**Background**

Electronics and small-device factories dispense glue, solder, drive screws and inspect at benches, one part at a time. Their production engineers want a tabletop three-axis cartesian robot for this work. They compare offers by data sheet and order a few at a time. It is a middle-priced product, and cost counts after accuracy and life.

**Goals**

- Travel of 400 mm sideways, 400 mm fore and aft and 100 mm vertically, at 300 mm/s and 0.3 g.
- Carry 10 kg of work, its centre of mass up to 50 mm from the table's middle and 50 mm above it, and 2 kg at the tool.
- Take work 250 mm square and 100 mm high, fixture included, and reach every point of its top.
- Return to a taught point within 0.02 mm.
- Last 5,000 km of travel on each axis.
- Hold the tool up when power goes off. No single electrical fault may keep the motors live after a stop.

**Constraints**

- One unit with its controls, within 700 mm wide, 850 mm deep and 650 mm high without leads. Two people lift it: 40 kg at most.
- Indoors, 5 to 40 °C, no condensation; mains 100 to 230 V.
- Connectors: IEC C14 inlet, 25-way D-sub for a pendant, USB type B, 34-way flat-cable connector.
- Existing fixtures fit the table by M5 threads at 88 x 70 mm, M4 at 88 x 40 mm and two 4 H7 dowel holes 88 mm apart. Tools fit two rows 39 mm apart, each with M5, M4, 4 H7, M4, M5 at 13.5 mm pitch.
- 500 robots a year. The maker machines aluminium and folds sheet metal. It cannot grind bearing raceways, and money for moulds is short.

# The design

**What the loads come to**

The hardest case for a guide is the work table. Ten kilograms, 50 mm off centre, gives 98 N x 0.05 m = 4.9 N m. At 0.3 g the work also pulls with 29 N. Points are taught at the machine, so repeatability matters more than absolute accuracy.

**Who moves: the work or the bridge**

I let the table move fore and aft, and a fixed bridge on two columns carry the sideways and vertical axes. A single-column arm would leave one side open for wide work. For the same section, span and load, though, its tip sags 16 times as much as the middle of a beam simply supported at both ends (PL³/3EI against PL³/48EI). A bridge that travels over a fixed table would need a drive on each side, or it would rack.

The price is a gate. It is 364 mm between columns, and the left one stands 153 mm from the middle, so centred work can be just over 300 mm wide. The left column is the wide one because all the bridge's cables run down inside it.

**Keeping the height under 650**

The X axis hangs under the deck, and a 38 mm wide riser carries the table through a 42 mm slot. Standing on the same deck, the axis would lift the table by 67 mm and the whole machine to 710 mm. The base must stay about this high anyway, for the operator panel and a 60 mm fan.

An in-line Z motor also fails on height. Coupling, motor, brake and encoder add about 123 mm above the frame's end at 558 mm, which makes 681 mm. So each motor lies folded back beside its screw and drives it through a toothed belt at 1:1. On Y a 30 mm cap closes the end; on Z the cap rises to 85 mm over the screw. In-line motors would fit on X and Y, but would lengthen base and bridge. Folded, the Y motor disappears into the beam, in a room 44 mm deep for a 42 mm motor. The Z motor sits above the beam, which brings the carriage's weight back toward its guide.

**Screws, because of the 0.02 mm**

A belt axis on a 20-tooth, 3 mm pitch pulley moves 60 mm a turn. With an 800-count encoder, one count is 0.075 mm. A ball screw of 6 mm lead makes it 0.0075 mm. At 300 mm/s the screw turns at 3,000 rpm. I choose a rolled 10 mm screw of grade C10. A ground one would place points better on paper, but taught points don't need that.

Two angular-contact bearings hold the driven end. The far bearing floats, because over 35 K the aluminium frame grows about 0.2 mm more than 500 mm of steel screw (500 x 35 x 11e-6).

**Torque, axis by axis**

| Axis | Moving mass | Force at 0.3 g |
|---|---|---|
| X | 10 + 1.2 kg | 33 N |
| Y | 2 + 3.8 + 0.4 kg | 18 N |
| Z, upward | 2 + 0.4 kg | 31 N |

The moving masses are estimates. On X, 33 N asks 33 x 0.006 / (2π x 0.9) = 0.035 N m. With rotor, screw and friction I estimate 0.09 N m. A 42 mm stepper of 0.45 N m holding torque should still give about 0.15 N m at 3,000 rpm, which is to be tested. All three axes use it.

On Z, 24 N of slide and tool asks about 0.022 N m to hold. The spring-applied brake gives 0.2 N m.

Brake and encoder sit on the upper end of the Z screw, on four pillars above the belt. On the motor they would make the robot 55 mm lower, but a broken belt would let the tool drop, perhaps on a hand. The encoder couldn't see the belt break there, and under power the brake would stay open. On the screw it can, and the controller sets the brake when the encoder leaves the motor's steps.

**One bought rail per axis**

We can't grind raceways, so each axis has a wide 24 mm miniature rail with one long, lightly preloaded block. Two rails would carry more, but must be set parallel.

On X the screw pushes 120 mm below the work's centre of mass, so acceleration adds 29 N x 0.12 m = 3.5 N m, 8.4 N m in all. As an equivalent load that is 7,070 N x 8.4/49 + 110 N of weight = 1,320 N. Life is 50 km x (7,130/1,320)³, about 7,900 km. This leaves out a load factor for shocks; with 1.2 it would be about 4,600 km. But it counts acceleration all the way, and a ramp to full speed takes only 15 mm. The ratings are to be confirmed when ordering.

**One milled flank lines up everything**

Rail, slider and bearing blocks must share a line. Each frame has one milled groove. The rail and the tenons of both bearing blocks are pushed against the same flank, and the other flank stands off by 0.3 mm. The ball nut has 0.2 mm of float all round in its slider and is tightened last, so it finds the screw's line. Dowels locate the joints from there to table and tool.

Each stroke ends 2.5 mm short of a urethane damper. At full speed I estimate that the dampers give just over 2 mm. Reliefs in the Y saddle and under the X cover's rear end leave at least 3.4 mm before metal meets metal.

**A table that wraps round its cover**

The slot in the deck must not swallow screws and solder. A fixed cover, 104 mm wide and 24 mm high, runs over it, and the table is a closed ring around that cover. With four screws out, the cover slides off to the rear and bares screw and rail for grease. The gaps stay open, so this is no robot for wet or dusty work.

**Materials and processes at 500 a year**

- Deck, sides, columns, frames, sliders, table and long covers are 6063-T6 extrusions, milled where they locate something. A die puts grooves, screw ports and cable room into the section. One slider section serves all three axes.
- Bearing blocks, riser, Z bracket and the X cover's end pieces are milled from 6061-T6. One bearing block serves all six places.
- Panels, trays and motor plates are laser-cut steel, bent where needed. The ledge, the two plates on the front panel, the column cap and the Z unit's end plate are 5052 aluminium.
- Only four pieces are moulded, in ABS: two corner caps and two pulley caps. Their shapes are rounded on several sides, which folding can't give.

**Controls inside the base**

The brief asks for one unit, and a control box beside the robot would add cables and bench space. So the electrics lie on the bottom cover: a bought 24 V, 200 W supply, the processor board and the driver board. Air enters through slots near the front and leaves by a fan in the rear panel.

The stop button has two contacts, each in the loop of its own force-guided relay. Either relay cuts motor and brake power. A dummy plug closes the loops when no pendant is fitted.

**Only one cable moves**

The X and Y motors stand still, so only the Z motor, brake and encoder leads flex. They share an 11 mm conduit that rolls along a ledge behind the beam. Its loop has a radius of 41 mm, under four diameters, so its flexing life needs a test. Y and Z leads part at plugs under the wiring cover, and either unit can come off.

**Order of assembly and service**

Each axis starts with its rail, then takes slider, screw and bearings as one cartridge, then the motor unit and belt. On Z, brake and encoder follow on the screw. A new belt there means taking them off, with the slide first run down to its stop. Deck and sides are joined and the X axis is hung below. The riser, table and cover follow. The columns stand against pins, the Y axis is set on them, and six 200 mm tie bolts clamp base, columns and beam together. The Z unit, wiring, panels and electrics come last. Service loops let the panels and bottom cover be plugged before they close.

**Check against the brief**

- Travel 400 x 400 x 100 mm: met, with 2.5 mm spare at each end.
- 300 mm/s at 0.3 g: to be tested; it rests on the motor's torque at 3,000 rpm, and on the long screws' critical speed, to be worked out for 512 mm between bearings.
- 10 kg and 2 kg: the guides carry them by calculation: X 8.4 N m of 49; with the weight taken at the tool's face, Y 61 N x 0.131 m = 8.0 of 89 and Z 24 N x 0.055 m = 1.3 of 49. Moving them at 0.3 g is to be tested with the speed, since it asks about 0.09 N m of the motor's estimated 0.15.
- Work 250 mm square and 100 mm high: met. The lowest part above it, the Z unit's end, clears the table by 119 mm. The tool reaches at least 145 mm from the table's middle on every side. The field is off centre, and work as wide as the 400 mm travel won't pass the columns.
- 0.02 mm: not shown; to be tested. The order must limit the nut's axial play to well below it. Heat counts too: 400 mm of screw grows 0.0046 mm per kelvin (400 x 11.5e-6), so 4 K after teaching uses up nearly all. A correction is to be worked out.
- 5,000 km: not shown yet. The X guide, which is loaded hardest, comes to about 7,900 km by calculation, but its mean load with a load factor is still to be worked out, as is the screws' life; screws, belts and conduit to be tested.
- Tool held at power-off: met, nine times over, and with a broken belt too, because the brake holds the screw itself. How far the tool drops if the belt breaks under power, before the brake grips, is to be tested.
- Stop with a single fault: two channels provided; the circuit's faults are to be worked through singly, then tested.
- Size, 700 x 850 x 650 mm: met as drawn. The bridge is 570 mm wide, and the conduit's loop reaches a few millimetres beyond it. Depth is about 755 mm with the dummy plug, height 643 mm. Above the Z frame's end at 558 mm come plate and pillars (25 mm), brake (28 mm), encoder (18 mm), its socket (4 mm), and 10 mm for the bend of its lead and the cap's roof.
- 40 kg: open. The plan was 35 kg, but my sum of the pieces is nearer 37.5 kg, only 6% under the limit, so the first robot gets weighed. If it is over, the base sides need thinner walls.
- 5 to 40 °C: the far bearing leaves room for the screw's growth, but its drift stays open, as above; the electrics' temperature is to be tested.
- Mains, connectors and fixture holes: met, with a 100 to 230 V supply, the four connectors as listed, table holes at 88 x 70, 88 x 40 and 88 mm, and tool rows 39 mm apart at 13.5 mm pitch.
- Middle price: not costed. Four moulds and about fifteen extrusion dies for 500 robots a year are the items to watch.

design.py (build123d, millimetres) builds the pieces and their assembly, and ends with product, the parts list, where each made piece names the folder of its shop programs. Its other words: bodies: what moves as one, the first standing still; joins: how the copies of a body hold; joints: a tree, each at 0 in the pose drawn; stops: copies that meet at the end of a range; couples: gears, screws, belts and cables; cables: drawn only; order: each copy with the way it comes from, and how far; show: about six seconds of the product at work; carries: the load of its use; yearly: how many are made in a year; spec: the ratings, loads, sizes and flows of such a product; drives: what moves each axis; tools: tool points with their payload. Part 1 of 4:

FILE: design.py
"""Gate-type three-axis tabletop robot: 400 x 400 x 100 mm of travel, ball screws, controller in the base."""

import math
from collections import defaultdict, namedtuple

from build123d import *


# ---------------------------------------------------------------- sizes
# Base: x from its middle, y from the front end of the extrusions, z from the bench
BASE_W, BASE_L = 530, 608
FOOT_H, FOOT_D, FOOT_X, FOOT_Y = 8, 24, 220, (40, 590)
DECK_Z, DECK_T, DECK_HALF = 128, 8, 153
UNDER_DECK = DECK_Z - DECK_T
LAP_X, LAP_Z, LAP_T, LAP_SCREW_X = 135, DECK_Z - 16, 5, 142  # lap joint of deck and sides
LAP_WALL, LAP_PIN_Y = 8, (109, 499)
PAD_X, PAD_Z = (52, 82), UNDER_DECK - 1  # milled pads that carry the X frame
BOND_RIB_X, BOND_RIB_W, BOND_RIB_Z = 110, 12, UNDER_DECK - 5  # takes the deck's earth screw
DECK_LINES, SIDE_LINE, LINE_DEPTH = (84, 88, 94), 252, 0.4
DECK_SLOT_W, DECK_SLOT_Y, DECK_SLOT_R = 42, (46, 562), 7
SIDE_TOP, SIDE_CREASE, SIDE_FOOT = (BASE_W / 2 + 0.8, DECK_Z), (260, 76), (251, 30)
PLINTH_X, SOLE_X, SOLE_T = 248, 188, 6
SHEET, BEND_R, FILM = 1.5, 1.5, 0.3
FASCIA, FILTER_T, BARB, SEAM = SHEET + FILM, 1, 0.5, 0.3
PANEL_HALF, PANEL_TOP_Y, PANEL_LOW_Z, PANEL_TILT = 227.5, -35, 41, 17
PANEL_LOW_Y = PANEL_TOP_Y - (DECK_Z - PANEL_LOW_Z) * math.tan(math.radians(PANEL_TILT))
PANEL_BROW, HANGER_D, HANGER_AT = 6, 2.5, (222, -23)  # the round upper edge, and the holes by which the panel hangs for painting
PLATE_TOP, PLATE_LOW = -6, -86  # down the slope from the panel's upper edge
BLANK_X, CONTROL_X = (-225, -26), (-20, 224)
DISPLAY_AT, TOGGLE_AT = (32, -28), ((6, -27.5), (58, -27.5))
DSUB_AT, DSUB_SCREWS, USB_AT = (21, -62), 47.04, (69, -62)  # D-sub 25 to IEC 60807-3, USB type B
DSUB_CUTOUT, DSUB_SHELL_L = (43.8, 11.4, 3.35), 5.9  # its cut-out for mounting from behind, 42.5 over the round corners, and the plug's shell that enters it
START_AT, SELECTOR_AT, STOP_AT = (134, -61), (164, -61), (205, -54)
BUTTON_HOLE = 16.2  # IEC 60947-5-1, size 16
RAIL_LEG, RAIL_WALL, RAIL_HALF, RAIL_SHOULDER = 25, 4, 255, 226  # angle behind the front panel
END_SCREW_Z, LOW_SCREW_X, LOW_SCREW_Z = DECK_Z - 10, 208, 16
CAP_IN, CHEEK_OUT, CAP_WALL, CAP_SCREW = 228, 240, 2, (248, DECK_Z - 18)
DRAFT = 1
TRAY_HALF, TRAY_Z = 204, FOOT_H - SHEET  # bottom cover
FAN_AT, INLET_AT, ROCKER_AT, IO_AT, OPTION_AT = (75, 62), (160, 48), (212, 80), (-150, 45), (-150, 80)  # rear panel
SUPPLY_AT, EARTH_AT, FRONT_BOND_AT = (118, 335), (135, 500), (182, 60)  # supply and earth studs on the bottom cover
REAR_EARTH, REAR_BOND, FRONT_EARTH = (122, 70), (122, 96), (182, -25)  # earth studs on the panels
SIDE_EARTH_X, SIDE_EARTH_Y, DECK_EARTH_Y, FRAME_EARTH, BEAM_EARTH = 157, (420, 540), 480, (55, 420), (18, 80)  # earth screws
AXIS_CLAMP, SUPPLY_CLAMP, CLAMP_ROOM = (-140, 470), (38, 360), (32, 5)
CPU_AT, CPU_SIZE, DRIVER_AT, DRIVER_SIZE = (-105, 150), (160, 120), (-105, 310), (160, 80)
PANEL_BOARD_AT, PANEL_BOARD_SIZE = (42, -46), (106, 64)
BOARD_T, BOARD_RIM, STANDOFF_H, PANEL_STANDOFF_H = 1.6, 5, 8, 12

# Bridge
LEFT_COLUMN, RIGHT_COLUMN = (-235, -153, 494, 577), (211, 248, 487, 577)  # x from, x to, y from, y to
COLUMN_H = 183
LEFT_GROOVES, RIGHT_GROOVES = (-209, -182), (524, 551)
GROOVE_MOUTH, GROOVE_LIP, GROOVE_W, GROOVE_DEPTH, GROOVE_ENTRY, ENTRY_DEPTH = 4.3, 1.8, 7.3, 5.3, 18, 3  # T-groove for M4 nuts
LEFT_BOLT_X, RIGHT_BOLT_X, TIE_Y, END_BOLT_Y, TIE_PORT = (-224, -167), (222,), (506, 532), 567, 7.6
BEAM_PIN_X, BEAM_PIN_Y = (-226, 220), 498  # a dowel in each column's head squares the bridge
BEAM_Z = DECK_Z + COLUMN_H
BEAM_X, BEAM_HALF, BEAM_FRONT, BEAM_BACK, BEAM_SOLE = -247, 42, 15, -80, 10
DUCT_AT, DUCT_SIZE = (-196, 563), (38, 16)  # cable way down the left column
WIRING_X, WIRING_BACK, LEDGE_END, LEDGE_Z, LEDGE_BACK = (-277, -80), 636, 288, BEAM_Z + 29, 590
LEDGE_T, CONDUIT_D, CONDUIT_Y = 3, 11, 560
INLINE_X, INLINE_Y, INLINE_PITCH, INLINE_L = -140, 593, 8.5, 31  # plugs of the Y and Z leads under the wiring cover
INLINE_PINS = (2, 6, 4, 6, 4)  # Z brake, encoder and motor; Y encoder and motor

# Axes, each in its own frame: x across, y from the screw toward the cover, z along it from the frame's driven end
LEAD, SCREW_D, JOURNAL_D, PULLEY_SEAT = 6, 10, 8, 6
LONG_STROKE, Z_STROKE, MARGIN = 400, 100, 2.5
LONG_FRAME, Z_FRAME = 538.5, 272
GUIDE_W, GUIDE_H, GUIDE_PITCH, GUIDE_SINK = 24, 8.5, 40, (8, 4.5)  # wide miniature profile rail, size 12
RUNNER_W, RUNNER_L, RUNNER_H, RUNNER_LIFT, RUNNER_HOLES = 40, 59.5, 14, 3, 28  # its long block
LONG_GUIDE, Z_GUIDE = 470, 180
GUIDE_SEAT, FLOOR, BACK, LEDGE, CHANNEL = -25, -22.5, -32, -7, 25.5  # the guide channel
SEAT_ROOM = 0.3  # rail, block and tenon are pushed against the datum flank of their milled seat; the other flank stands off by this
RUNNER_TOP = GUIDE_SEAT + RUNNER_H
SLIDER_HALF, SLIDER_TOP, SLIDER_LOW, SLIDER_Z = 23, 16, -13.5, (-27.5, 32.5)
SLIDER_MIDDLE = sum(SLIDER_Z) / 2
MOUNT_X, MOUNT_Z, MOUNT_SEAT = 11, 22, 20  # screws and dowels on each slider
NUT_D, NUT_L, NUT_FLANGE, NUT_PCD, NUT_FLOAT = 20, 25, 5, 29, 0.2
BLOCK_W, BLOCK_L, BLOCK_TOP, BLOCK_SCREW_X, BLOCK_SCREW_Z = 50, 24, 26, 20, 8
TENON_H, TENON_LEAD = 2, 0.5
GREASE_WAY_D, GREASE_WAYS = 7.5, (13, -15)  # through each bearing block to the rail's raceways
BEARING_D, BEARING_W, SHOULDER_D, RETAINER_D = 22, 7, 17, 18.5  # 708A and 608
SHIM_T = 0.3  # picked at assembly so that the motor plate clamps the outer rings
BEARING_SEAT = 2 * BEARING_W + SHIM_T
DAMPER_D, DAMPER_BORE, DAMPER_L, DAMPER_SEAT = 21, 20.7, 10, 3
COVER_SCREW_X, COVER_SCREW_Z = 13.5, 19.5
PLATE_T, COLLAR_L, BELT_Z, BELT_W = 3, 2.5, -13.5, 6
PULLEY_TEETH, PULLEY_D = 20, 18.34  # S3M
LONG_CENTRES, Z_CENTRES = 54, 81  # belts of 168 and 222
MOTOR_W, MOTOR_L, MOTOR_HOLES, MOTOR_PILOT, SHAFT_D, SHAFT_L = 42, 48, 31, 22, 5, 24  # NEMA 17
BRAKE_L, ENCODER_L, ENCODER_SCREWS = 28, 18, 28
CAP_L, SPACER_L, KNOB_D, KNOB_L = 30, 20, 14, 11.5
PILLAR_L, Z_CAP_L, TOWER_HALF, TOWER_Y = 22, 85, 29, (-26, 24)  # the Z brake and encoder sit on the screw's upper end, under a tower of the cap
BRAKE_Z = -PLATE_T - PILLAR_L
SCREW_TAIL = BRAKE_Z - BRAKE_L - 12
HOME = BLOCK_L + DAMPER_L + SLIDER_Z[1] + MARGIN  # where the stroke starts on X and Y
SLEEVE_L = 26
LONG_SPAN, Z_SPAN = 2 * HOME + LONG_STROKE, 2 * HOME + SLEEVE_L + Z_STROKE  # over both bearing blocks
X_POSE, Y_POSE, Z_POSE = 250, 210, 100  # from the motor ends

X_DRIVE_Y, X_SCREW_Z, X_FLANGE, X_FLANGE_T, X_SCREW_X = 573, DECK_Z - 35, 80, 7, 73
X_SCREW_Y = [75 + 112.5 * k for k in range(5)]
X_PIN_Y, X_FRAME_HALF, X_FRAME_TOP = (110, 490), 31, PAD_Z - X_SCREW_Z
X_COVER_H, X_COVER_HALF, X_COVER_BEVEL, X_COVER_LOW, COVER_T = 24, 52, 6, 10.5, 2
X_COVER_KNEE = X_COVER_H - X_COVER_BEVEL / math.tan(math.radians(30))
SUPPORT_Y, SUPPORT_NOSE, SUPPORT_L, SUPPORT_SCREW = (-4, 604), 18, 30, (40, 24.5)
SADDLE_L, SADDLE_HALF, SADDLE_H, SADDLE_FLOOR, SADDLE_ROOF = 133, 60, 35.5, 8, 25.5
TONGUE_RELIEF, TONGUE_RELIEF_H = 2.5, SADDLE_FLOOR + 1  # the saddle's floor runs in here as the rear damper gives
RISER_HALF, RISER_L, RISER_FOOT, RISER_TOP, RISER_T, RISER_PITCH, RISER_PIN_X = 19, 100, 60, 38, 11, 43, 12
SADDLE_SEAT, SADDLE_SEAT_HALF, SADDLE_PAD = X_SCREW_Z + RISER_TOP - DECK_Z, RISER_HALF + 1, (36, 53.5)
Y_SCREW_Y, Y_COVER_HALF, Y_COVER_L, Y_COVER_T, END_PLATE_T = 465, 37, 530, 3, 1.2
Y_SADDLE_L, Y_SADDLE_HALF, Y_SADDLE_FACE, Y_SADDLE_GAP, BRACKET_T, EAR = 82, 43, 38, (23.5, 31), 6, (36.5, 33)
Y_RELIEF, Y_RELIEF_R, Y_RELIEF_HALF = 2, 5, BLOCK_W / 2 + 1  # the Y saddle's back clears the bearing blocks as the dampers give
Z_TOP, Z_HALF, Z_FRONT, Z_REAR, Z_SEAM, Z_HOUSING_L, Z_END_T = 558, 32, 29, -123, -6, 158, 3
RIB_X, RIB_W, RIB_L, RIB_PITCH, SLOT_W, SLOT_Z = 19.5, 9, 64, 13.5, 12, (42.5, 238)
HOUSING_SCREW_Z, Z_COVER_SCREW_Z, GREASE_AT = (27, 146), (19, 252), (3, 82)
JUNCTION_AT, HOOD_HALF, HOOD_TOP, HOOD_L, HOOD_NOTCH = (-10, 83), 24, 54, 84, 24
HOUSING_BACK, Z_WALL_TOP = 3, 22
PLUG_D = 9

BEAM_REAR, Y_FACE = Y_SCREW_Y - BEAM_BACK, BLOCK_TOP + Y_COVER_T
Z_MOUNT = Z_TOP - BEAM_Z - BEAM_HALF  # where the Y screw passes the Z frame
Z_X, Z_Y = BEAM_X + HOME + Y_POSE, Y_SCREW_Y - Y_SADDLE_FACE - BRACKET_T + BACK
X_AXIS = Plane((0, X_DRIVE_Y, X_SCREW_Z), (1, 0, 0), (0, -1, 0)).location
Y_AXIS = Plane((BEAM_X, Y_SCREW_Y, BEAM_Z + BEAM_HALF), (0, 0, 1), (1, 0, 0)).location
Z_AXIS = Plane((Z_X, Z_Y, Z_TOP), (1, 0, 0), (0, 0, -1)).location
PANEL = Pos(0, PANEL_TOP_Y, DECK_Z) * Rot(90 - PANEL_TILT, 0, 0)

# Plugs on the boards: piece, x, y
CPU_PLUGS = {"J1": ("Supply plug", 60, 52), "J2": ("Power plug", 44, 52), "J3": ("Ribbon plug 30", 8, 52), "J4": ("Ribbon plug 20", -10, -52),
             "J5": ("Ribbon plug 34", -44, 52), "J6": ("Plug 5", 62, -52), "J7": ("Plug 4", 46, -52), "J8": ("Ribbon plug 10", 25, -52),
             "J9": ("Plug 2", 73, -30)}
DRIVER_PLUGS = {"J1": ("Power plug", 44, -32), "J2": ("Ribbon plug 30", 8, -32), "J3": ("Plug 4", 42, 33), "J4": ("Plug 4", -62, 33), "J5": ("Plug 4", -16, 33),
                "J6": ("Plug 6", 60, 33), "J7": ("Plug 6", -44, 33), "J8": ("Plug 6", 2, 33), "J9": ("Plug 2", 18, 33)}
PLUG_TURNS = {CPU_PLUGS["J1"]: 180}  # plus is on pin 1 of every power plug; the supply's has a third, empty way that sets it apart
PANEL_PLUG = (36, 2)
POWER_WAYS = {"Power plug": 2, "Supply plug": 3}
POWER_PITCH, USB_LEGS = 3.96, (12.04, -1.11)  # JST VH; the shield legs of the USB socket

# ---------------------------------------------------------------- holes
PX, NX, PY, NY, PZ, NZ = (1, 0, 0), (-1, 0, 0), (0, 1, 0), (0, -1, 0), (0, 0, 1), (0, 0, -1)
BOTH = (-1, 1)
PITCH = {3: 0.5, 4: 0.7, 5: 0.8, 6: 1}
CLEARANCE = {3: 3.4, 4: 4.5, 5: 5.5, 6: 6.6}
CLINCH_HOLE = {3: 4.2, 4: 5.4}
SUNK_HEAD = 2.24  # ISO 10642: the head over the thread's diameter
DOWEL_TIGHT, DOWEL_SLIP, DOWEL_DEPTH, LEAD_IN = 3.98, 4.03, 5.5, 0.3  # reamed holes, threads and earth spots are masked for anodising
POINT = math.tan(math.radians(20)) / 2  # a drill's point over its diameter
REAM_STOCK, REAM_ROOM = 0.2, 0.7
DOWEL_SLOT_L = 6  # under the deck, the front dowel of each long pair lies in a slot that points at the rear one

Holes = namedtuple("Holes", "kind d depth through way at head")  # way: into the metal; at: the mouths; head: (diameter, depth), depth 0 for a countersink


def tapped(m, depth, way, at, through=False):
    return Holes("tap", m, depth, through, way, at, None)


def reamed(d, depth, way, at, through=False):
    return Holes("ream", d, depth, through, way, at, None)


def drilled(d, depth, way, at, head=None):
    return Holes("drill", d, depth, True, way, at, head)


def clear(m, depth, way, at, head=None):
    return drilled(CLEARANCE[m], depth, way, at, head)


def clinched(m, way, at):
    return drilled(CLINCH_HOLE[m], SHEET, way, at)


def pilot(holes):
    """Diameter and full depth of the drilled hole under a thread or a reamed seat."""
    if holes.kind == "tap":
        return round(holes.d - PITCH[holes.d], 1), holes.depth + 2.5 * PITCH[holes.d]
    if holes.kind == "ream":
        return round(holes.d - REAM_STOCK, 1), holes.depth + REAM_ROOM
    return holes.d, holes.depth


def grid(xs, ys, zs):
    each = lambda v: v if isinstance(v, (list, tuple)) else [v]
    return [(x, y, z) for x in each(xs) for y in each(ys) for z in each(zs)]


def pm(half, middle=0):
    return middle - half, middle + half


def corners(at, size, z):
    """A board's four mounting holes."""
    return grid(pm(size[0] / 2 - BOARD_RIM, at[0]), pm(size[1] / 2 - BOARD_RIM, at[1]), z)


def mount(y):
    return grid(pm(MOUNT_X), y, pm(MOUNT_Z))


def mount_pins(y):
    return grid(pm(MOUNT_X), y, 0)


def nut_holes(z):
    return grid(pm(NUT_PCD / 2), 0, z)


def runner_holes(y, middle=0):
    return grid(pm(RUNNER_HOLES / 2), y, pm(RUNNER_HOLES / 2, middle))


def guide_holes(length, y, middle=0):
    count = length // GUIDE_PITCH + 1
    return grid(0, y, [middle + GUIDE_PITCH * (k - (count - 1) / 2) for k in range(count)])


def block_seats(span):
    return grid(pm(BLOCK_SCREW_X), FLOOR, (BLOCK_SCREW_Z, span - BLOCK_SCREW_Z))


def side_holes(side):
    bolts, duct = (LEFT_BOLT_X, RIGHT_BOLT_X)[side > 0], side < 0
    pins = [(x, LEFT_COLUMN[2] - 3, DECK_Z) for x in (-226, -166)] if duct else [(234, RIGHT_COLUMN[2] - 3, DECK_Z)]
    return {"ties": drilled(7, DECK_T, PZ, grid(bolts, TIE_Y, UNDER_DECK)),
            "ends": clear(6, DECK_T, PZ, grid(bolts, END_BOLT_Y, UNDER_DECK)),
            "pins": reamed(5.98, DECK_T, NZ, pins, True),
            "plug": drilled(PLUG_D, DECK_T, NZ, [(-243, 481, DECK_Z) if duct else (168, 494, DECK_Z)]),
            "access": drilled(11, SOLE_T, PZ, grid(bolts[0], (*TIE_Y, END_BOLT_Y), FOOT_H)),
            "lap": clear(4, LAP_T, PZ, grid(side * LAP_SCREW_X, LAP_Y, LAP_Z - LAP_T)),
            "lap pin": reamed(DOWEL_SLIP, LAP_T, NZ, [(side * LAP_SCREW_X, LAP_PIN_Y[1], LAP_Z)], True),
            "earth": tapped(4, 8, PZ, [(side * SIDE_EARTH_X, SIDE_EARTH_Y[side > 0], LAP_Z - LAP_T)]),
            "cover": tapped(4, SOLE_T, PZ, grid(side * TRAY_SCREW_X, TRAY_SCREW_Y, FOOT_H), True),
            "feet": tapped(4, SOLE_T, PZ, grid(side * FOOT_X, FOOT_Y, FOOT_H), True),
            "front": tapped(4, 8, PY, [(side * LOW_SCREW_X, 0, LOW_SCREW_Z)]),
            "rear": tapped(4, 8, NY, [(side * LOW_SCREW_X, BASE_L, LOW_SCREW_Z)])}


def lap_slot(side):
    return side * LAP_SCREW_X, LAP_PIN_Y[0], LAP_Z


X_FRAME_PIN, X_FRAME_SLOT = grid(X_SCREW_X, X_FRAME_TOP, [X_DRIVE_Y - y for y in reversed(X_PIN_Y)])
LAP_Y, TRAY_SCREW_X, TRAY_SCREW_Y = [44 + 130 * k for k in range(5)], 195, [34 + 180 * k for k in range(4)]
PLATE_SCREWS = (pm(6), pm(16))
LONG_MIDDLE, Z_MIDDLE = HOME + LONG_STROKE / 2 + SLIDER_MIDDLE, HOME + SLEEVE_L + Z_STROKE / 2 + SLIDER_MIDDLE  # of the rails
SUPPORT_BOLT = (38, 12)
TOP_SCREWS = ((-193, 0, 193), -14)
BRACKET_SCREWS = (pm(17), pm(28, Z_MOUNT))
WIRING_SCREW_X, WIRING_SCREW_Z, LEDGE_SCREW_X, LEDGE_SCREW_Z = (-232, -105), BEAM_Z + 24, (-50, 105, 260), BEAM_Z + 15
HOOD_SCREWS = (pm(10), HOOD_TOP + 11)
Y_SPACERS, Z_SPACERS = [(27, 5), (-27, -60)], [(0, -36), (0, -108)]
END_SCREWS, Z_END_SCREWS = (pm(31), -14), (pm(25), -27)  # beside the channel

DECK_HOLES = {"frame": clear(4, DECK_Z - PAD_Z, NZ, grid(pm(X_SCREW_X), X_SCREW_Y, DECK_Z), (8, 4.3)),
              "frame pins": reamed(DOWEL_TIGHT, DOWEL_DEPTH, PZ, grid(X_SCREW_X, X_PIN_Y, PAD_Z)),
              "lap pins": reamed(DOWEL_TIGHT, DOWEL_DEPTH, PZ, grid(pm(LAP_SCREW_X), LAP_PIN_Y, LAP_Z)),
              "earth": tapped(4, 7.5, PZ, [(BOND_RIB_X, DECK_EARTH_Y, BOND_RIB_Z)]),
              "supports": clear(4, DECK_T, PZ, grid(pm(SUPPORT_BOLT[0]), (SUPPORT_Y[0] + SUPPORT_BOLT[1], SUPPORT_Y[1] - SUPPORT_BOLT[1]), UNDER_DECK)),
              "lap": tapped(4, 9, PZ, grid(pm(LAP_SCREW_X), LAP_Y, LAP_Z)),
              "front": tapped(4, 10, PY, grid(pm(LAP_SCREW_X), 0, END_SCREW_Z)),
              "rear": tapped(4, 10, NY, grid(pm(LAP_SCREW_X), BASE_L, END_SCREW_Z))}
SLIDER_HOLES = {"mount": tapped(4, 7.2, NY, mount(SLIDER_TOP)),
                "pins": reamed(DOWEL_TIGHT, DOWEL_DEPTH, NY, mount_pins(SLIDER_TOP)),
                "nut": tapped(4, 8.5, PZ, nut_holes(SLIDER_Z[0])),
                "guide": clear(3, SLIDER_TOP - RUNNER_TOP, NY, runner_holes(SLIDER_TOP, SLIDER_MIDDLE), (6, 5))}
BLOCK_HOLES = {"frame": clear(4, BLOCK_TOP - FLOOR, NY, grid(pm(BLOCK_SCREW_X), BLOCK_TOP, BLOCK_SCREW_Z), (8, 14.5)),
               "cover": tapped(4, 9, NY, grid(pm(COVER_SCREW_X), BLOCK_TOP, COVER_SCREW_Z)),
               "plate": tapped(4, 9, PZ, grid(*PLATE_SCREWS, 0)),
               "grease": drilled(GREASE_WAY_D, BLOCK_L, PZ, grid(pm(GREASE_WAYS[0]), GREASE_WAYS[1], 0))}
X_FRAME_HOLES = {"blocks": tapped(4, FLOOR - BACK, NY, block_seats(LONG_SPAN), True),
                 "guide": tapped(4, GUIDE_SEAT - BACK, NY, guide_holes(LONG_GUIDE, GUIDE_SEAT, LONG_MIDDLE), True),
                 "deck": tapped(4, X_FLANGE_T, NY, grid(pm(X_SCREW_X), X_FRAME_TOP, [X_DRIVE_Y - y for y in X_SCREW_Y]), True),
                 "pin": reamed(DOWEL_SLIP, X_FLANGE_T, NY, [X_FRAME_PIN], True),
                 "earth": tapped(4, X_FLANGE_T, NY, [(FRAME_EARTH[0], X_FRAME_TOP, X_DRIVE_Y - FRAME_EARTH[1])], True)}
BEAM_HOLES = {"blocks": tapped(4, FLOOR - BACK, NY, block_seats(LONG_SPAN), True),
              "guide": tapped(4, GUIDE_SEAT - BACK, NY, guide_holes(LONG_GUIDE, GUIDE_SEAT, LONG_MIDDLE), True),
              "pins": reamed(DOWEL_SLIP, DOWEL_DEPTH, PX, grid(-BEAM_HALF, Y_SCREW_Y - BEAM_PIN_Y, [x - BEAM_X for x in BEAM_PIN_X])),
              "earth": tapped(4, 4, PY, [(BEAM_EARTH[0], BEAM_BACK, BEAM_EARTH[1])], True),
              "ties": tapped(6, BEAM_SOLE, PX, grid(-BEAM_HALF, [Y_SCREW_Y - y for y in TIE_Y], [x - BEAM_X for x in LEFT_BOLT_X + RIGHT_BOLT_X]), True),
              "tray": tapped(3, 4, PY, grid(WIRING_SCREW_Z - BEAM_Z - BEAM_HALF, BEAM_BACK, [x - BEAM_X for x in WIRING_SCREW_X]), True),
              "ledge": tapped(3, 4, PY, grid(LEDGE_SCREW_Z - BEAM_Z - BEAM_HALF, BEAM_BACK, [x - BEAM_X for x in LEDGE_SCREW_X]), True),
              "leads": drilled(22, 4, PY, [(18, BEAM_BACK, 109)]),
              "end": tapped(3, 7, NZ, grid(*END_SCREWS, LONG_FRAME))}
Z_FRAME_HOLES = {"blocks": tapped(4, FLOOR - BACK, PY, [(x, BACK, z) for x, _, z in block_seats(Z_SPAN)], True),
                 "guide": tapped(4, GUIDE_SEAT - BACK, PY, guide_holes(Z_GUIDE, BACK, Z_MIDDLE), True),
                 "bracket": tapped(4, FLOOR - BACK, PY, grid(BRACKET_SCREWS[0], BACK, BRACKET_SCREWS[1]), True),
                 "pins": reamed(DOWEL_TIGHT, DOWEL_DEPTH, PY, grid(BRACKET_SCREWS[0], BACK, Z_MOUNT)),
                 "floor": tapped(3, 6, PY, grid(BRACKET_SCREWS[0], BACK, HOUSING_SCREW_Z[1])),
                 "right": tapped(3, Z_HALF - COVER_T - CHANNEL, NX, grid(Z_HALF - COVER_T, 16, Z_COVER_SCREW_Z), True),
                 "left": tapped(3, Z_HALF - COVER_T - CHANNEL, PX, grid(COVER_T - Z_HALF, 16, Z_COVER_SCREW_Z), True),
                 "grease": drilled(PLUG_D, Z_HALF - COVER_T - CHANNEL, NX, [(Z_HALF - COVER_T, *GREASE_AT)]),
                 "end": tapped(3, 7, NZ, grid(*Z_END_SCREWS, Z_FRAME))}
Z_COVER_HOLES = {"right": clear(3, COVER_T, NX, grid(Z_HALF, 16, Z_COVER_SCREW_Z)),
                 "left": clear(3, COVER_T, PX, grid(-Z_HALF, 16, Z_COVER_SCREW_Z)),
                 "grease": drilled(PLUG_D, COVER_T, NX, [(Z_HALF, *GREASE_AT)])}
Z_END_HOLES = {"frame": clear(3, Z_END_T, NZ, grid(*Z_END_SCREWS, Z_FRAME + Z_END_T), (3 * SUNK_HEAD, 0))}
RISER_HOLES = {"slider": clear(4, RISER_TOP - SLIDER_TOP, NY, mount(RISER_TOP), (8, RISER_TOP - MOUNT_SEAT)),
               "middle": tapped(5, 12.5, NY, [(0, RISER_TOP, 0)]),
               "ends": tapped(5, RISER_T, NY, grid(0, RISER_TOP, pm(RISER_PITCH)), True),
               "saddle pins": reamed(DOWEL_TIGHT, DOWEL_DEPTH, NY, grid(RISER_PIN_X, RISER_TOP, pm(RISER_PITCH))),
               "pins": reamed(DOWEL_SLIP, DOWEL_DEPTH, PY, mount_pins(SLIDER_TOP))}
SADDLE_HOLES = {"M5": tapped(5, SADDLE_H - SADDLE_ROOF, NZ, grid(pm(44), pm(35), SADDLE_H), True),
                "M4": tapped(4, SADDLE_H - SADDLE_ROOF, NZ, grid(pm(44), pm(20), SADDLE_H), True),
                "dowels": reamed(4, 5, NZ, grid(pm(44), 0, SADDLE_H)),  # 4 H7
                "access": drilled(9, SADDLE_H - 1 - SADDLE_ROOF, NZ, grid(0, (0, *pm(RISER_PITCH)), SADDLE_H - 1)),
                "pins": reamed(DOWEL_SLIP, SADDLE_FLOOR - SADDLE_SEAT, PZ, grid(RISER_PIN_X, pm(RISER_PITCH), SADDLE_SEAT), True),
                "riser": clear(5, SADDLE_FLOOR - SADDLE_SEAT, NZ, grid(0, (0, *pm(RISER_PITCH)), SADDLE_FLOOR))}
SUPPORT_HOLES = {"cover": tapped(4, 8, NZ, grid(pm(SUPPORT_SCREW[0]), SUPPORT_SCREW[1], X_COVER_H - COVER_T)),
                 "deck": tapped(4, 10, PZ, grid(pm(SUPPORT_BOLT[0]), SUPPORT_BOLT[1], 0))}
X_COVER_HOLES = {"ends": clear(4, COVER_T, NZ, grid(pm(SUPPORT_SCREW[0]), (SUPPORT_Y[0] + SUPPORT_SCREW[1], SUPPORT_Y[1] - SUPPORT_SCREW[1]), X_COVER_H))}
Y_COVER_HOLES = {"ends": clear(4, Y_COVER_T, NY, grid(pm(COVER_SCREW_X), Y_FACE, (COVER_SCREW_Z, LONG_SPAN - COVER_SCREW_Z)))}
Y_SADDLE_HOLES = {"slider": clear(4, Y_SADDLE_FACE - SLIDER_TOP, NY, mount(Y_SADDLE_FACE), (8, Y_SADDLE_FACE - MOUNT_SEAT)),
                  "ears": tapped(4, Y_SADDLE_FACE - Y_SADDLE_GAP[1], NY, grid(pm(EAR[1]), Y_SADDLE_FACE, pm(EAR[0])), True),
                  "ear pins": reamed(DOWEL_TIGHT, Y_SADDLE_FACE - Y_SADDLE_GAP[1], NY, grid(0, Y_SADDLE_FACE, pm(EAR[0])), True),
                  "pins": reamed(DOWEL_SLIP, Y_SADDLE_GAP[0] - SLIDER_TOP, PY, mount_pins(SLIDER_TOP), True)}
BRACKET_HOLES = {"frame": clear(4, BRACKET_T, PY, grid(BRACKET_SCREWS[0], BACK - BRACKET_T, BRACKET_SCREWS[1]), (4 * SUNK_HEAD, 0)),
                 "ears": clear(4, BRACKET_T, PY, grid(pm(EAR[0]), BACK - BRACKET_T, pm(EAR[1], Z_MOUNT))),
                 "pins": reamed(DOWEL_SLIP, BRACKET_T, PY, grid(BRACKET_SCREWS[0] + pm(EAR[0]), BACK - BRACKET_T, Z_MOUNT), True)}
TOOL_FACE = Z_FRONT + 1
TOOL_HOLES = {"M5": tapped(5, 10, NY, grid(pm(RIB_X), TOOL_FACE, pm(2 * RIB_PITCH))),
              "M4": tapped(4, 8, NY, grid(pm(RIB_X), TOOL_FACE, pm(RIB_PITCH))),
              "dowels": reamed(4, 5, NY, grid(pm(RIB_X), TOOL_FACE, 0)),  # 4 H7
              "slider": clear(4, MOUNT_SEAT - SLIDER_TOP, NY, mount(MOUNT_SEAT)),
              "pins": reamed(DOWEL_SLIP, MOUNT_SEAT - SLIDER_TOP, PY, mount_pins(SLIDER_TOP), True)}
MOTOR_PLATE_HOLES = {"spacers": tapped(3, PLATE_T, PZ, [(*at, -PLATE_T) for at in Y_SPACERS], True)}
Z_PLATE_HOLES = {"spacers": tapped(3, PLATE_T, PZ, [(*at, -PLATE_T) for at in Z_SPACERS], True),
                 "pillars": clear(3, PLATE_T, NZ, grid(pm(MOTOR_HOLES / 2), pm(MOTOR_HOLES / 2), 0), (3 * SUNK_HEAD, 0)),
                 "right": tapped(3, PLATE_T, NX, [(Z_HALF - SHEET, -Z_CENTRES, HOUSING_SCREW_Z[0])], True),
                 "left": tapped(3, PLATE_T, PX, [(SHEET - Z_HALF, -Z_CENTRES, HOUSING_SCREW_Z[0])], True)}
Z_FLOOR_HOLES = {"right": clinched(3, NX, [(Z_HALF - SHEET, -Z_CENTRES, HOUSING_SCREW_Z[1])]),
                 "left": clinched(3, PX, [(SHEET - Z_HALF, -Z_CENTRES, HOUSING_SCREW_Z[1])])}
Z_HOUSING_HOLES = {"bracket": tapped(3, HOUSING_BACK, PY, grid(HOOD_SCREWS[0], Z_REAR, HOOD_SCREWS[1]), True),
                   "connector": drilled(16.5, HOUSING_BACK, PY, [(JUNCTION_AT[0], Z_REAR, JUNCTION_AT[1])]),
                   "right": clear(3, SHEET, NX, grid(Z_HALF, -Z_CENTRES, HOUSING_SCREW_Z)),
                   "left": clear(3, SHEET, PX, grid(-Z_HALF, -Z_CENTRES, HOUSING_SCREW_Z))}
FRONT_RAIL_HOLES = {"deck": clear(4, RAIL_WALL, NY, grid(pm(LAP_SCREW_X), 0, END_SCREW_Z)),
                    "caps": drilled(3.8, RAIL_WALL, NY, grid(pm(CAP_SCREW[0]), 0, CAP_SCREW[1])),
                    "panel": tapped(4, RAIL_WALL, NZ, grid(*TOP_SCREWS, DECK_Z - SHEET), True)}
REAR_FACE = BASE_L + SHEET
REAR_HOLES = {"inlet": clinched(3, NY, grid(pm(20, INLET_AT[0]), REAR_FACE, INLET_AT[1])),  # IEC 60320 C14, screws 40 apart
              "io": clinched(3, NY, grid(pm(31, IO_AT[0]), REAR_FACE, IO_AT[1])),
              "option": clinched(3, NY, grid(pm(31, OPTION_AT[0]), REAR_FACE, OPTION_AT[1]))}
WIRING_TRAY_HOLES = {"cover": clinched(3, NY, grid(WIRING_SCREW_X, WIRING_BACK - SHEET, BEAM_Z + 10))}
LEDGE_HOLES = {"beam": clear(3, LEDGE_T, PY, grid(LEDGE_SCREW_X, BEAM_REAR, LEDGE_SCREW_Z))}
LEFT_COLUMN_HOLES = {"ends": tapped(6, 15, PZ, grid(LEFT_BOLT_X, END_BOLT_Y, DECK_Z)),
                     "pin": reamed(DOWEL_TIGHT, DOWEL_DEPTH, NZ, [(BEAM_PIN_X[0], BEAM_PIN_Y, BEAM_Z)])}
RIGHT_COLUMN_HOLES = {"ends": tapped(6, 15, PZ, grid(RIGHT_BOLT_X, END_BOLT_Y, DECK_Z)),
                      "cap": tapped(6, 15, NZ, grid(RIGHT_BOLT_X, END_BOLT_Y, BEAM_Z)),
                      "pin": reamed(DOWEL_TIGHT, DOWEL_DEPTH, NZ, [(BEAM_PIN_X[1], BEAM_PIN_Y, BEAM_Z)])}
LIP_HOLES = {"front": clinched(4, PY, [(0, 0, LOW_SCREW_Z)]), "rear": clinched(4, NY, [(0, BASE_L, LOW_SCREW_Z)])}
CONTROL_STUDS, BLANK_STUDS = grid((-15, 108, 212), (-16, -76), 0), grid((-212, -40), (-16, -76), 0)
SUPPLY_SCREWS = grid(pm(25, SUPPLY_AT[0]), pm(75, SUPPLY_AT[1]), TRAY_Z)
TRAY_STANDOFFS = corners(CPU_AT, CPU_SIZE, TRAY_Z) + corners(DRIVER_AT, DRIVER_SIZE, TRAY_Z)
FAN_SCREWS = clear(4, SHEET, NY, grid(pm(25, FAN_AT[0]), REAR_FACE, pm(25, FAN_AT[1])))
LOW_SCREWS = (0, *pm(LOW_SCREW_X))


# ---------------------------------------------------------------- features
def outline(points):
    """A closed outline through (x, y) or (x, y, corner radius)."""
    turning = sum(a[0] * b[1] - a[1] * b[0] for a, b in zip(points, [*points[1:], points[0]]))
    with BuildSketch() as sketch:
        Polygon(*[p[:2] for p in (points if turning > 0 else points[::-1])], align=None)
        for radius in sorted({p[2] for p in points if len(p) > 2 and p[2]}):
            spots = [p[:2] for p in points if p[2:] == (radius,)]
            fillet([v for v in sketch.vertices() if any(math.dist((v.X, v.Y), s) < 1e-4 for s in spots)], radius)
    return sketch.sketch


def mirrored(half):
    """The corners of a whole outline from those of its right half."""
    return half + [(-p[0], *p[1:]) for p in reversed(half)]


def eased(points, radius=0.5):
    """An extrusion die's radius on every corner that has none of its own."""
    return [p if len(p) > 2 else (*p, radius) for p in points]


def oblong(x0, x1, y0, y1, radius=0):
    return outline([(x0, y0, radius), (x1, y0, radius), (x1, y1, radius), (x0, y1, radius)])


def slot(length, width, at=(0, 0), angle=0):
    with BuildSketch() as sketch, Locations(at):
        if length > width:
            SlotOverall(length, width, rotation=angle)
        else:
            Circle(width / 2)
    return sketch.sketch


def hexagon(flats):
    with BuildSketch() as sketch:
        RegularPolygon(flats / 2, 6, major_radius=False)
    return sketch.sketch


def folded(points, t=SHEET, radius=BEND_R):
    """The section of bent sheet: one face runs through the points, (x, y) or (x, y, inner radius), and the metal lies to its left."""
    spots = [Vector(p[:2]) for p in points]
    ways = [(b - a).normalized() for a, b in zip(spots, spots[1:])]
    near, far = [], []
    for spot, inner, before, after in zip(spots, [(*p, radius)[2] for p in points], [ways[0], *ways], [*ways, ways[-1]]):
        mitre = spot + Vector(-before.Y - after.Y, before.X + after.X) * (t / (1 + before.dot(after)))
        turn = round(before.cross(after).Z, 6)
        radii = (0, 0) if not turn else (inner + t, inner) if turn > 0 else (inner, inner + t)
        near.append((spot.X, spot.Y, radii[0]))
        far.append((mitre.X, mitre.Y, radii[1]))
    return outline(near + far[::-1])


def prism(sketch, axis, start, end, mode=Mode.ADD):
    """Extrudes a sketch along an axis; it is drawn in (y, z) for X, (x, z) for Y and (x, y) for Z."""
    plane, way = {"X": (Plane.YZ, PX), "Y": (Plane.XZ, PY), "Z": (Plane.XY, PZ)}[axis]
    extrude(Pos(Vector(way) * start) * plane.location * sketch, end - start, dir=way, mode=mode)


def block(x0, x1, y0, y1, z0, z1, mode=Mode.ADD):
    prism(oblong(x0, x1, y0, y1), "Z", z0, z1, mode)


def rod(d, z0, z1, at=(0, 0), mode=Mode.ADD):
    prism(slot(d, d, at), "Z", z0, z1, mode)


def turned(points, mode=Mode.ADD):
    """Revolves an outline of (radius, z) about Z."""
    revolve(Plane.XZ * outline(points), Axis.Z, mode=mode)


def bore_shape(holes):
    r, end = holes.d / 2, holes.depth
    mouth = [(r + LEAD_IN, 0), (r, LEAD_IN)] if holes.kind == "ream" else [(r, 0)]
    if holes.head:
        wide, deep = holes.head[0] / 2, holes.head[1]
        mouth = [(wide, 0), (wide, deep), (r, deep)] if deep else [(wide, 0), (r, wide - r)]
    core, full = pilot(holes)
    floor = [(0, end)] if holes.through else [(core / 2, end), (core / 2, full), (0, full + POINT * core)]
    with BuildPart() as tool:
        turned([(0, 0), *mouth, (r, end), *floor])
    return tool.part


def drill(*patterns):
    add([Plane(at, z_dir=holes.way) * shape for holes in patterns for shape in [bore_shape(holes)] for at in holes.at], mode=CUT)


def dowel_slot(at, along, way, depth):
    """It holds a dowel across, and leaves it free along."""
    mouth = Plane(at, along, way)
    extrude(mouth * slot(DOWEL_SLOT_L, DOWEL_SLIP), depth, mode=CUT)
    extrude(mouth * slot(DOWEL_SLOT_L + 2 * LEAD_IN, DOWEL_SLIP + 2 * LEAD_IN), LEAD_IN, taper=45, mode=CUT)


CUT, KEEP = Mode.SUBTRACT, Mode.INTERSECT


# ---------------------------------------------------------------- base
def line_groove(x):
    return [(x - LINE_DEPTH, DECK_Z, 0), (x, DECK_Z - LINE_DEPTH, 0), (x + LINE_DEPTH, DECK_Z, 0)]


def deck_section():
    """Edges, laps and pads are milled in one setting with their dowel holes."""
    lines = [p for x in DECK_LINES for p in line_groove(x)]
    lap = [(DECK_HALF, DECK_Z, 0), (DECK_HALF, LAP_Z, 0), (LAP_X, LAP_Z, 0), (LAP_X, UNDER_DECK, 3)]
    inner, outer = pm(BOND_RIB_W / 2, BOND_RIB_X)
    rib = [(outer, UNDER_DECK), (outer, BOND_RIB_Z), (inner, BOND_RIB_Z), (inner, UNDER_DECK)]
    pad = [(PAD_X[1], UNDER_DECK), (PAD_X[1], PAD_Z, 0), (PAD_X[0], PAD_Z, 0), (PAD_X[0], UNDER_DECK)]
    return outline(mirrored(eased([*lines, *lap, *rib, *pad])))


def make_deck():
    with BuildPart() as deck:
        prism(deck_section(), "Y", 0, BASE_L)
        prism(oblong(*pm(DECK_SLOT_W / 2), *DECK_SLOT_Y, DECK_SLOT_R), "Z", UNDER_DECK, DECK_Z, CUT)
        drill(*DECK_HOLES.values())
    return deck.part


def side_section(side):
    """Top and lap are milled in one setting with the dowel holes of deck and column."""
    seam, sole = DECK_HALF + SEAM, FOOT_H + SOLE_T
    skin = [(seam, DECK_Z, 0), *line_groove(SIDE_LINE), (*SIDE_TOP, 8), (*SIDE_CREASE, 0), (*SIDE_FOOT, 2)]
    clamp_groove = [(238, SIDE_FOOT[1]), (238, 13), (244, 13), (244, 16), (PLINTH_X, 16), (PLINTH_X, FOOT_H, 1)]
    port = [(LOW_SCREW_X - 6, sole), (LOW_SCREW_X - 6, 22, 3), (LOW_SCREW_X + 6, 22, 3), (LOW_SCREW_X + 6, sole)]
    inside = [(233, sole), (233, SIDE_FOOT[1] + 5, 3), (246.5, SIDE_FOOT[1] + 5, 2), (SIDE_CREASE[0] - 5, SIDE_CREASE[1], 0), (259.8, UNDER_DECK, 3), (seam + LAP_WALL, UNDER_DECK)]
    lap = [(seam + LAP_WALL, LAP_Z - LAP_T), (LAP_X, LAP_Z - LAP_T), (LAP_X, LAP_Z, 0), (seam, LAP_Z, 0)]
    return outline([(side * p[0], *p[1:]) for p in eased([*skin, *clamp_groove, (SOLE_X, FOOT_H), (SOLE_X, sole), *port, *inside, *lap])])


def base_side(side):
    with BuildPart() as part:
        prism(side_section(side), "Y", 0, BASE_L)
        if side < 0:
            prism(slot(*DUCT_SIZE, DUCT_AT), "Z", UNDER_DECK, DECK_Z, CUT)
        drill(*side_holes(side).values())
        dowel_slot(lap_slot(side), PY, NZ, LAP_T)
    return part.part


def make_left_side():
    return base_side(-1)


def make_right_side():
    return base_side(1)


def make_bottom_cover():
    lip, root = LOW_SCREW_Z + 8, SHEET + BEND_R
    with BuildPart() as cover:  # it is also the tray of the electrics
        prism(folded([(0, lip), (0, TRAY_Z), (BASE_L, TRAY_Z), (BASE_L, lip)]), "X", *pm(SOLE_X - 2))
        prism(oblong(*pm(TRAY_HALF), root + 2, BASE_L - root - 2, 3), "Z", TRAY_Z, FOOT_H)
        for k in range(-8, 9):  # air inlets
            prism(slot(40, 4, (18 * k, 50), 90), "Z", TRAY_Z, FOOT_H, CUT)
        drill(clear(4, SHEET, PZ, grid(pm(TRAY_SCREW_X), TRAY_SCREW_Y, TRAY_Z) + SUPPLY_SCREWS),
              clinched(3, PZ, TRAY_STANDOFFS), drilled(4, SHEET, PZ, [(*at, TRAY_Z) for at in (EARTH_AT, FRONT_BOND_AT)]), *LIP_HOLES.values())
    return cover.part


def make_front_rail():
    top = DECK_Z - SHEET
    with BuildPart() as rail:
        block(*pm(RAIL_HALF), -RAIL_WALL, 0, top - RAIL_LEG, top)
        block(*pm(RAIL_HALF), -RAIL_LEG, 0, top - RAIL_WALL, top)
        for side in BOTH:  # the ends reach into the corner caps
            block(side * RAIL_SHOULDER, side * RAIL_HALF, -RAIL_LEG, 0, END_SCREW_Z, top, CUT)
        drill(*FRONT_RAIL_HOLES.values())
    return rail.part


def make_front_panel():
    with BuildPart() as windows:
        prism(oblong(-10, 96, -77, -14, 2), "Z", -SHEET, 0)
        prism(oblong(120, 180, -75, -47, 2), "Z", -SHEET, 0)
        rod(26, -SHEET, 0, STOP_AT)
        for x, y, _ in CONTROL_STUDS + BLANK_STUDS:
            rod(CLEARANCE[3], -SHEET, 0, (x, y))
    with BuildPart() as panel:
        prism(folded([(-0.3, DECK_Z), (PANEL_TOP_Y, DECK_Z, PANEL_BROW), (PANEL_LOW_Y, PANEL_LOW_Z), (-SHEET, PANEL_LOW_Z), (-SHEET, FOOT_H)]), "X", *pm(PANEL_HALF))
        add(PANEL * windows.part, mode=CUT)
        drill(clear(4, SHEET, NZ, grid(*TOP_SCREWS, DECK_Z)), clear(4, SHEET, PY, grid(LOW_SCREWS, -SHEET, LOW_SCREW_Z)),
              drilled(4, SHEET, PZ, [(*FRONT_EARTH, PANEL_LOW_Z)]), drilled(HANGER_D, SHEET, NZ, grid(pm(HANGER_AT[0]), HANGER_AT[1], DECK_Z)))
    return panel.part


def dee(wide, high, radius, at=(0, 0)):
    """A D-sub shell: its ends lean by 10 degrees."""
    lean = high * math.tan(math.radians(10))
    return Pos(*at) * outline(mirrored([(wide / 2, high / 2, radius), (wide / 2 - lean, -high / 2, radius)]))

def control_face(barb_room=0):
    with BuildSketch() as face:
        add(oblong(*CONTROL_X, PLATE_LOW, PLATE_TOP, 1.5))
        add(Pos(*DISPLAY_AT) * outline(mirrored(eased([(32, 8), (32, -7), (17, -7), (17, -11)]))), mode=CUT)
        add([dee(*DSUB_CUTOUT, DSUB_AT), slot(DSUB_SCREWS + 3.2, 3.2, DSUB_AT)], mode=CUT)
        add([oblong(*pm(11, USB_AT[0]), *pm(10, USB_AT[1]), 1), oblong(*pm(10 + barb_room, SELECTOR_AT[0]), *pm(8, SELECTOR_AT[1]))], mode=CUT)
        with Locations(START_AT, STOP_AT):
            Circle(BUTTON_HOLE / 2, mode=CUT)
    return face.sketch


def blank_face():
    return oblong(*BLANK_X, PLATE_LOW, PLATE_TOP, 1.5)


def make_control_plate():
    with BuildPart() as plate:
        prism(control_face(), "Z", 0, SHEET)
        drill(drilled(3, SHEET, PZ, CONTROL_STUDS), clinched(3, PZ, corners(PANEL_BOARD_AT, PANEL_BOARD_SIZE, 0)))
    return plate.part


def make_control_overlay():
    with BuildPart() as film:
        prism(control_face(BARB), "Z", SHEET, FASCIA)
    return film.part


def make_blank_overlay():
    with BuildPart() as film:
        prism(blank_face(), "Z", SHEET, FASCIA)
    return film.part


def make_blank_plate():
    with BuildPart() as plate:
        prism(blank_face(), "Z", 0, SHEET)
        drill(drilled(3, SHEET, PZ, BLANK_STUDS))
    return plate.part


def make_display_filter():
    with BuildPart() as pane:
        prism(outline(eased([(-3, -17), (84, -17), (84, -75), (55, -75), (55, -42), (-3, -42)], 1.5)), "Z", -FILTER_T, 0)
        block(*pm(6.3, USB_AT[0]), *pm(5.8, USB_AT[1]), -FILTER_T, 0, CUT)
        for at in TOGGLE_AT:
            prism(slot(7, 4, at, 90), "Z", -FILTER_T, 0, CUT)
    return pane.part


def make_rear_panel():
    edge = [(*SIDE_TOP, 8), SIDE_CREASE, (*SIDE_FOOT, 2), (238, SIDE_FOOT[1], 1), (238, FOOT_H, 1)]
    with BuildPart() as panel:
        prism(outline(mirrored(edge)), "Y", BASE_L, REAR_FACE)
        grille = [slot(length, 4, (FAN_AT[0], FAN_AT[1] + 7 * (k - 3))) for k, length in enumerate((32, 46, 53, 55, 53, 46, 32))]
        cutouts = [oblong(*pm(w / 2, at[0]), *pm(h / 2, at[1])) for at, w, h in ((INLET_AT, 28, 32), (ROCKER_AT, 19.2, 12.9), (IO_AT, 52, 10), (OPTION_AT, 52, 14))]
        for opening in (*grille, *cutouts, slot(KNOB_D - 3, KNOB_D - 3, (0, X_SCREW_Z - LONG_CENTRES))):
            prism(opening, "Y", BASE_L, REAR_FACE, CUT)
        drill(clear(4, SHEET, NY, grid(LOW_SCREWS, REAR_FACE, LOW_SCREW_Z) + grid(pm(LAP_SCREW_X), REAR_FACE, END_SCREW_Z)), FAN_SCREWS)
        drill(*REAR_HOLES.values(), drilled(4, SHEET, NY, [(x, REAR_FACE, z) for x, z in (REAR_EARTH, REAR_BOND)]))
    return panel.part


def make_option_cover():
    with BuildPart() as cover:  # over the place of the network card
        prism(oblong(*pm(37, OPTION_AT[0]), *pm(10, OPTION_AT[1]), 2), "Y", REAR_FACE, REAR_FACE + SHEET)
        drill(clear(3, SHEET, PY, REAR_HOLES["option"].at))
    return cover.part


def cap_lump(front_view, low, high, inset, radius):
    """One mass of the corner cap: drawn forward with draft, up to a leaning front through two points (y, z)."""
    lean = Vector(0, high[0] - low[0], high[1] - low[1]).normalized()
    front = Plane((0, *low), PX, Vector(PX).cross(lean)).offset(-inset)
    with BuildSketch() as view:
        add(outline(front_view))
        if inset:
            offset(amount=-inset, kind=Kind.INTERSECTION)
    with BuildPart() as lump:
        extrude(Plane.XZ * view.sketch, 70, taper=DRAFT)
        split(bisect_by=front, keep=Keep.BOTTOM)
        if radius:
            rim = lump.faces().filter_by(GeomType.PLANE).sort_by(lambda f: f.normal_at().dot(front.z_dir))[-1].edges()
            fillet([e for e in rim if e.center().X > CAP_IN + 5 and e.center().Z > low[1] + 5], radius)
    return lump.part


def corner_cap_skin(inset=0):
    """The right cap: a shoulder on the side section, a cheek beside the panel and a foot on the plinth."""
    top, low = DECK_Z + 0.5, SIDE_FOOT[1]
    with BuildPart() as skin:
        add(cap_lump([(CAP_IN, low), (SIDE_FOOT[0] + 1.5, low), (SIDE_TOP[0] + 0.7, top, 8), (CAP_IN, top)], (-12, low), (-32, top), inset, 6 - inset))
        add(cap_lump([(CAP_IN, PANEL_LOW_Z - 3), (CHEEK_OUT, PANEL_LOW_Z - 3), (CHEEK_OUT, top), (CAP_IN, top)],
                     (PANEL_LOW_Y - 1.5, PANEL_LOW_Z), (PANEL_TOP_Y - 1.5, DECK_Z), inset, 3 - inset))
        add(cap_lump([(CAP_IN, FOOT_H), (PLINTH_X, FOOT_H), (PLINTH_X, low + 8), (CAP_IN, low + 8)], (-10, FOOT_H), (-10, low), inset, 3 - inset))
    return skin.part


def make_right_corner_cap():
    x, z = CAP_SCREW
    with BuildPart() as boss:  # for the hidden screw
        extrude(Plane((x, -RAIL_WALL, z), z_dir=NY) * slot(7, 7), 24, taper=-DRAFT / 2)
    with BuildPart() as room:
        add(corner_cap_skin(CAP_WALL))
        add(boss.part, mode=CUT)
    with BuildPart() as cap:
        add(corner_cap_skin())
        add(room.part, mode=CUT)
        extrude(Plane((x, -RAIL_WALL, z), z_dir=NY) * slot(2.9, 2.9), 21.5, taper=0.6, mode=CUT)
        extrude(Plane.XZ * oblong(CAP_IN - 1, CAP_IN + 4, DECK_Z - SHEET - RAIL_LEG - 0.2, END_SCREW_Z + 0.2), RAIL_WALL, taper=DRAFT, mode=CUT)  # keys on the front rail
    return cap.part


def make_left_corner_cap():
    with BuildPart() as cap:
        add(make_right_corner_cap())
        mirror(about=Plane.YZ, mode=Mode.REPLACE)
    return cap.part


def power_pins(plugs):
    headers = [(POWER_WAYS[piece], x, y) for piece, x, y in plugs.values() if piece in POWER_WAYS]
    return drilled(1.7, BOARD_T, PZ, [(x + POWER_PITCH * (k - (ways - 1) / 2), y, 0) for ways, x, y in headers for k in range(ways)])


def bare_board(size, pins):
    with BuildPart() as board:
        prism(oblong(*pm(size[0] / 2), *pm(size[1] / 2)), "Z", 0, BOARD_T)
        drill(drilled(3.2, BOARD_T, PZ, corners((0, 0), size, 0)), pins)
    return board.part


def make_processor_board():
    return bare_board(CPU_SIZE, power_pins(CPU_PLUGS))


def make_driver_board():
    return bare_board(DRIVER_SIZE, power_pins(DRIVER_PLUGS))


def make_panel_board():
    x, y = (usb - board for usb, board in zip(USB_AT, PANEL_BOARD_AT))
    return bare_board(PANEL_BOARD_SIZE, drilled(2.3, BOARD_T, PZ, grid(pm(USB_LEGS[0] / 2, x), y + USB_LEGS[1], 0)))


# ---------------------------------------------------------------- columns and the back of the bridge
def t_groove():
    """It opens toward -y at y = 0."""
    return outline(mirrored([(GROOVE_MOUTH / 2, -1), (GROOVE_MOUTH / 2, GROOVE_LIP, 0.4), (GROOVE_W / 2, GROOVE_LIP, 0.4), (GROOVE_W / 2, GROOVE_DEPTH, 0.4)]))


def column_section(box, walls, bolts, grooves):
    x0, x1, y0, y1 = box
    with BuildSketch() as section:
        add(outline([(x0, y0, 3), (x1, y0, 10), (x1, y1, 3), (x0, y1, 3)]))
        add(oblong(x0 + walls[0], x1 - walls[1], y0 + walls[2], y1 - walls[3], 3), mode=CUT)
        for x in bolts:  # lobes on the nearer wall, with open screw ports
            inward = 1 if x - x0 < x1 - x else -1
            wall = x0 + walls[0] if inward > 0 else x1 - walls[1]
            for y, lobe in ((TIE_Y[0], (y0 + 3, TIE_Y[0] + 7)), (TIE_Y[1], pm(7, TIE_Y[1])), (END_BOLT_Y, (END_BOLT_Y - 7, y1 - 2))):
                add(oblong(*sorted((wall - 2 * inward, x + 5 * inward)), *lobe, 2))
                add(slot(*[5 if y == END_BOLT_Y else TIE_PORT] * 2, (x, y)), mode=CUT)
                add(outline([(x, y), (x + 7 * inward, y - 4), (x + 7 * inward, y + 4)]), mode=CUT)
        add([place * t_groove() for place in grooves], mode=CUT)
    return section.sketch


def left_column_section():
    return column_section(LEFT_COLUMN, (4, 5, 8, 4), LEFT_BOLT_X, [Pos(x, LEFT_COLUMN[2]) for x in LEFT_GROOVES])


def right_column_section():
    return column_section(RIGHT_COLUMN, (4, 8, 5, 4), RIGHT_BOLT_X, [Pos(RIGHT_COLUMN[1], y) * Rot(0, 0, 90) for y in RIGHT_GROOVES])


def make_left_column():
    with BuildPart() as column:
        prism(left_column_section(), "Z", DECK_Z, BEAM_Z)
        for x in LEFT_GROOVES:  # where the nuts go in
            prism(slot(2 * GROOVE_ENTRY, GROOVE_W, (x, BEAM_Z), 90), "Y", LEFT_COLUMN[2], LEFT_COLUMN[2] + ENTRY_DEPTH, CUT)
        drill(*LEFT_COLUMN_HOLES.values())
    return column.part


def make_right_column():
    with BuildPart() as column:
        prism(right_column_section(), "Z", DECK_Z, BEAM_Z)
        for y in RIGHT_GROOVES:
            prism(slot(2 * GROOVE_ENTRY, GROOVE_W, (y, BEAM_Z), 90), "X", RIGHT_COLUMN[1] - ENTRY_DEPTH, RIGHT_COLUMN[1], CUT)
        drill(*RIGHT_COLUMN_HOLES.values())
    return column.part


def make_column_cap():
    with BuildPart() as cap:  # closes the right column behind the beam
        prism(oblong(*RIGHT_COLUMN[:2], BEAM_REAR + 0.3, RIGHT_COLUMN[3], 3), "Z", BEAM_Z, BEAM_Z + SHEET)
        drill(clear(6, SHEET, PZ, RIGHT_COLUMN_HOLES["cap"].at))
    return cap.part


def make_wiring_tray():
    back = WIRING_BACK - SHEET
    with BuildPart() as tray:
        prism(folded([(BEAM_REAR, WIRING_SCREW_Z + 6), (BEAM_REAR, BEAM_Z), (back, BEAM_Z), (back, BEAM_Z + 16)]), "X", WIRING_X[0] + 3.5, WIRING_X[1] - 3.5)
        prism(slot(*DUCT_SIZE, DUCT_AT), "Z", BEAM_Z, BEAM_Z + SHEET, CUT)
        drill(clear(3, SHEET, PY, grid(WIRING_SCREW_X, BEAM_REAR, WIRING_SCREW_Z)), *WIRING_TRAY_HOLES.values())
    return tray.part


BOX_JUNCTION_Z = LEDGE_Z + 12


def make_wiring_cover():
    (x0, x1), front, top, root = WIRING_X, BEAM_REAR + 1, BEAM_Z + 2 * BEAM_HALF - 1, SHEET + BEND_R
    with BuildPart() as cover:
        prism(folded([(x1, front), (x1, WIRING_BACK), (x0, WIRING_BACK), (x0, front)]), "Z", BEAM_Z, top - SHEET - 0.2)
        for x in (x0, x1):  # corner reliefs
            block(*pm(root + 1, x), WIRING_BACK - root - 1, WIRING_BACK, top - root - 1, top, CUT)
        block(x0 + root, x1 - root, WIRING_BACK - root, WIRING_BACK, top - root, top, CUT)
        prism(folded([(WIRING_BACK, BEAM_Z), (WIRING_BACK, top), (front, top)]), "X", x0 + root + 1, x1 - root - 1)
        block(x0, x1, front, WIRING_BACK - root - 1, top - SHEET, top)
        drill(clear(3, SHEET, PY, WIRING_TRAY_HOLES["cover"].at), drilled(16.2, SHEET, NX, [(x1, CONDUIT_Y, BOX_JUNCTION_Z)]))
    return cover.part


def make_ledge():
    with BuildPart() as ledge:
        prism(folded([(LEDGE_BACK, LEDGE_Z + 5), (LEDGE_BACK - 15, LEDGE_Z), (BEAM_REAR, LEDGE_Z), (BEAM_REAR, LEDGE_SCREW_Z - 9)], LEDGE_T, 1.5 * LEDGE_T), "X", WIRING_X[1] + 1, LEDGE_END)
        drill(*LEDGE_HOLES.values())
    return ledge.part


# ---------------------------------------------------------------- pieces that all three axes share
GUIDE_GROOVE, RUNNER_SEAT = ((-width / 2, width / 2 + SEAT_ROOM) for width in (GUIDE_W, RUNNER_W))  # the datum flank, then the free one


def seat_corners(flanks, floor, mouth):
    """A milled seat with its lead-ins, from left to right."""
    (left, right), knee = flanks, mouth + math.copysign(LEAD_IN, floor - mouth)
    return [(left - LEAD_IN, mouth, 0), (left, knee, 0), (left, floor, 0), (right, floor, 0), (right, knee, 0), (right + LEAD_IN, mouth, 0)]
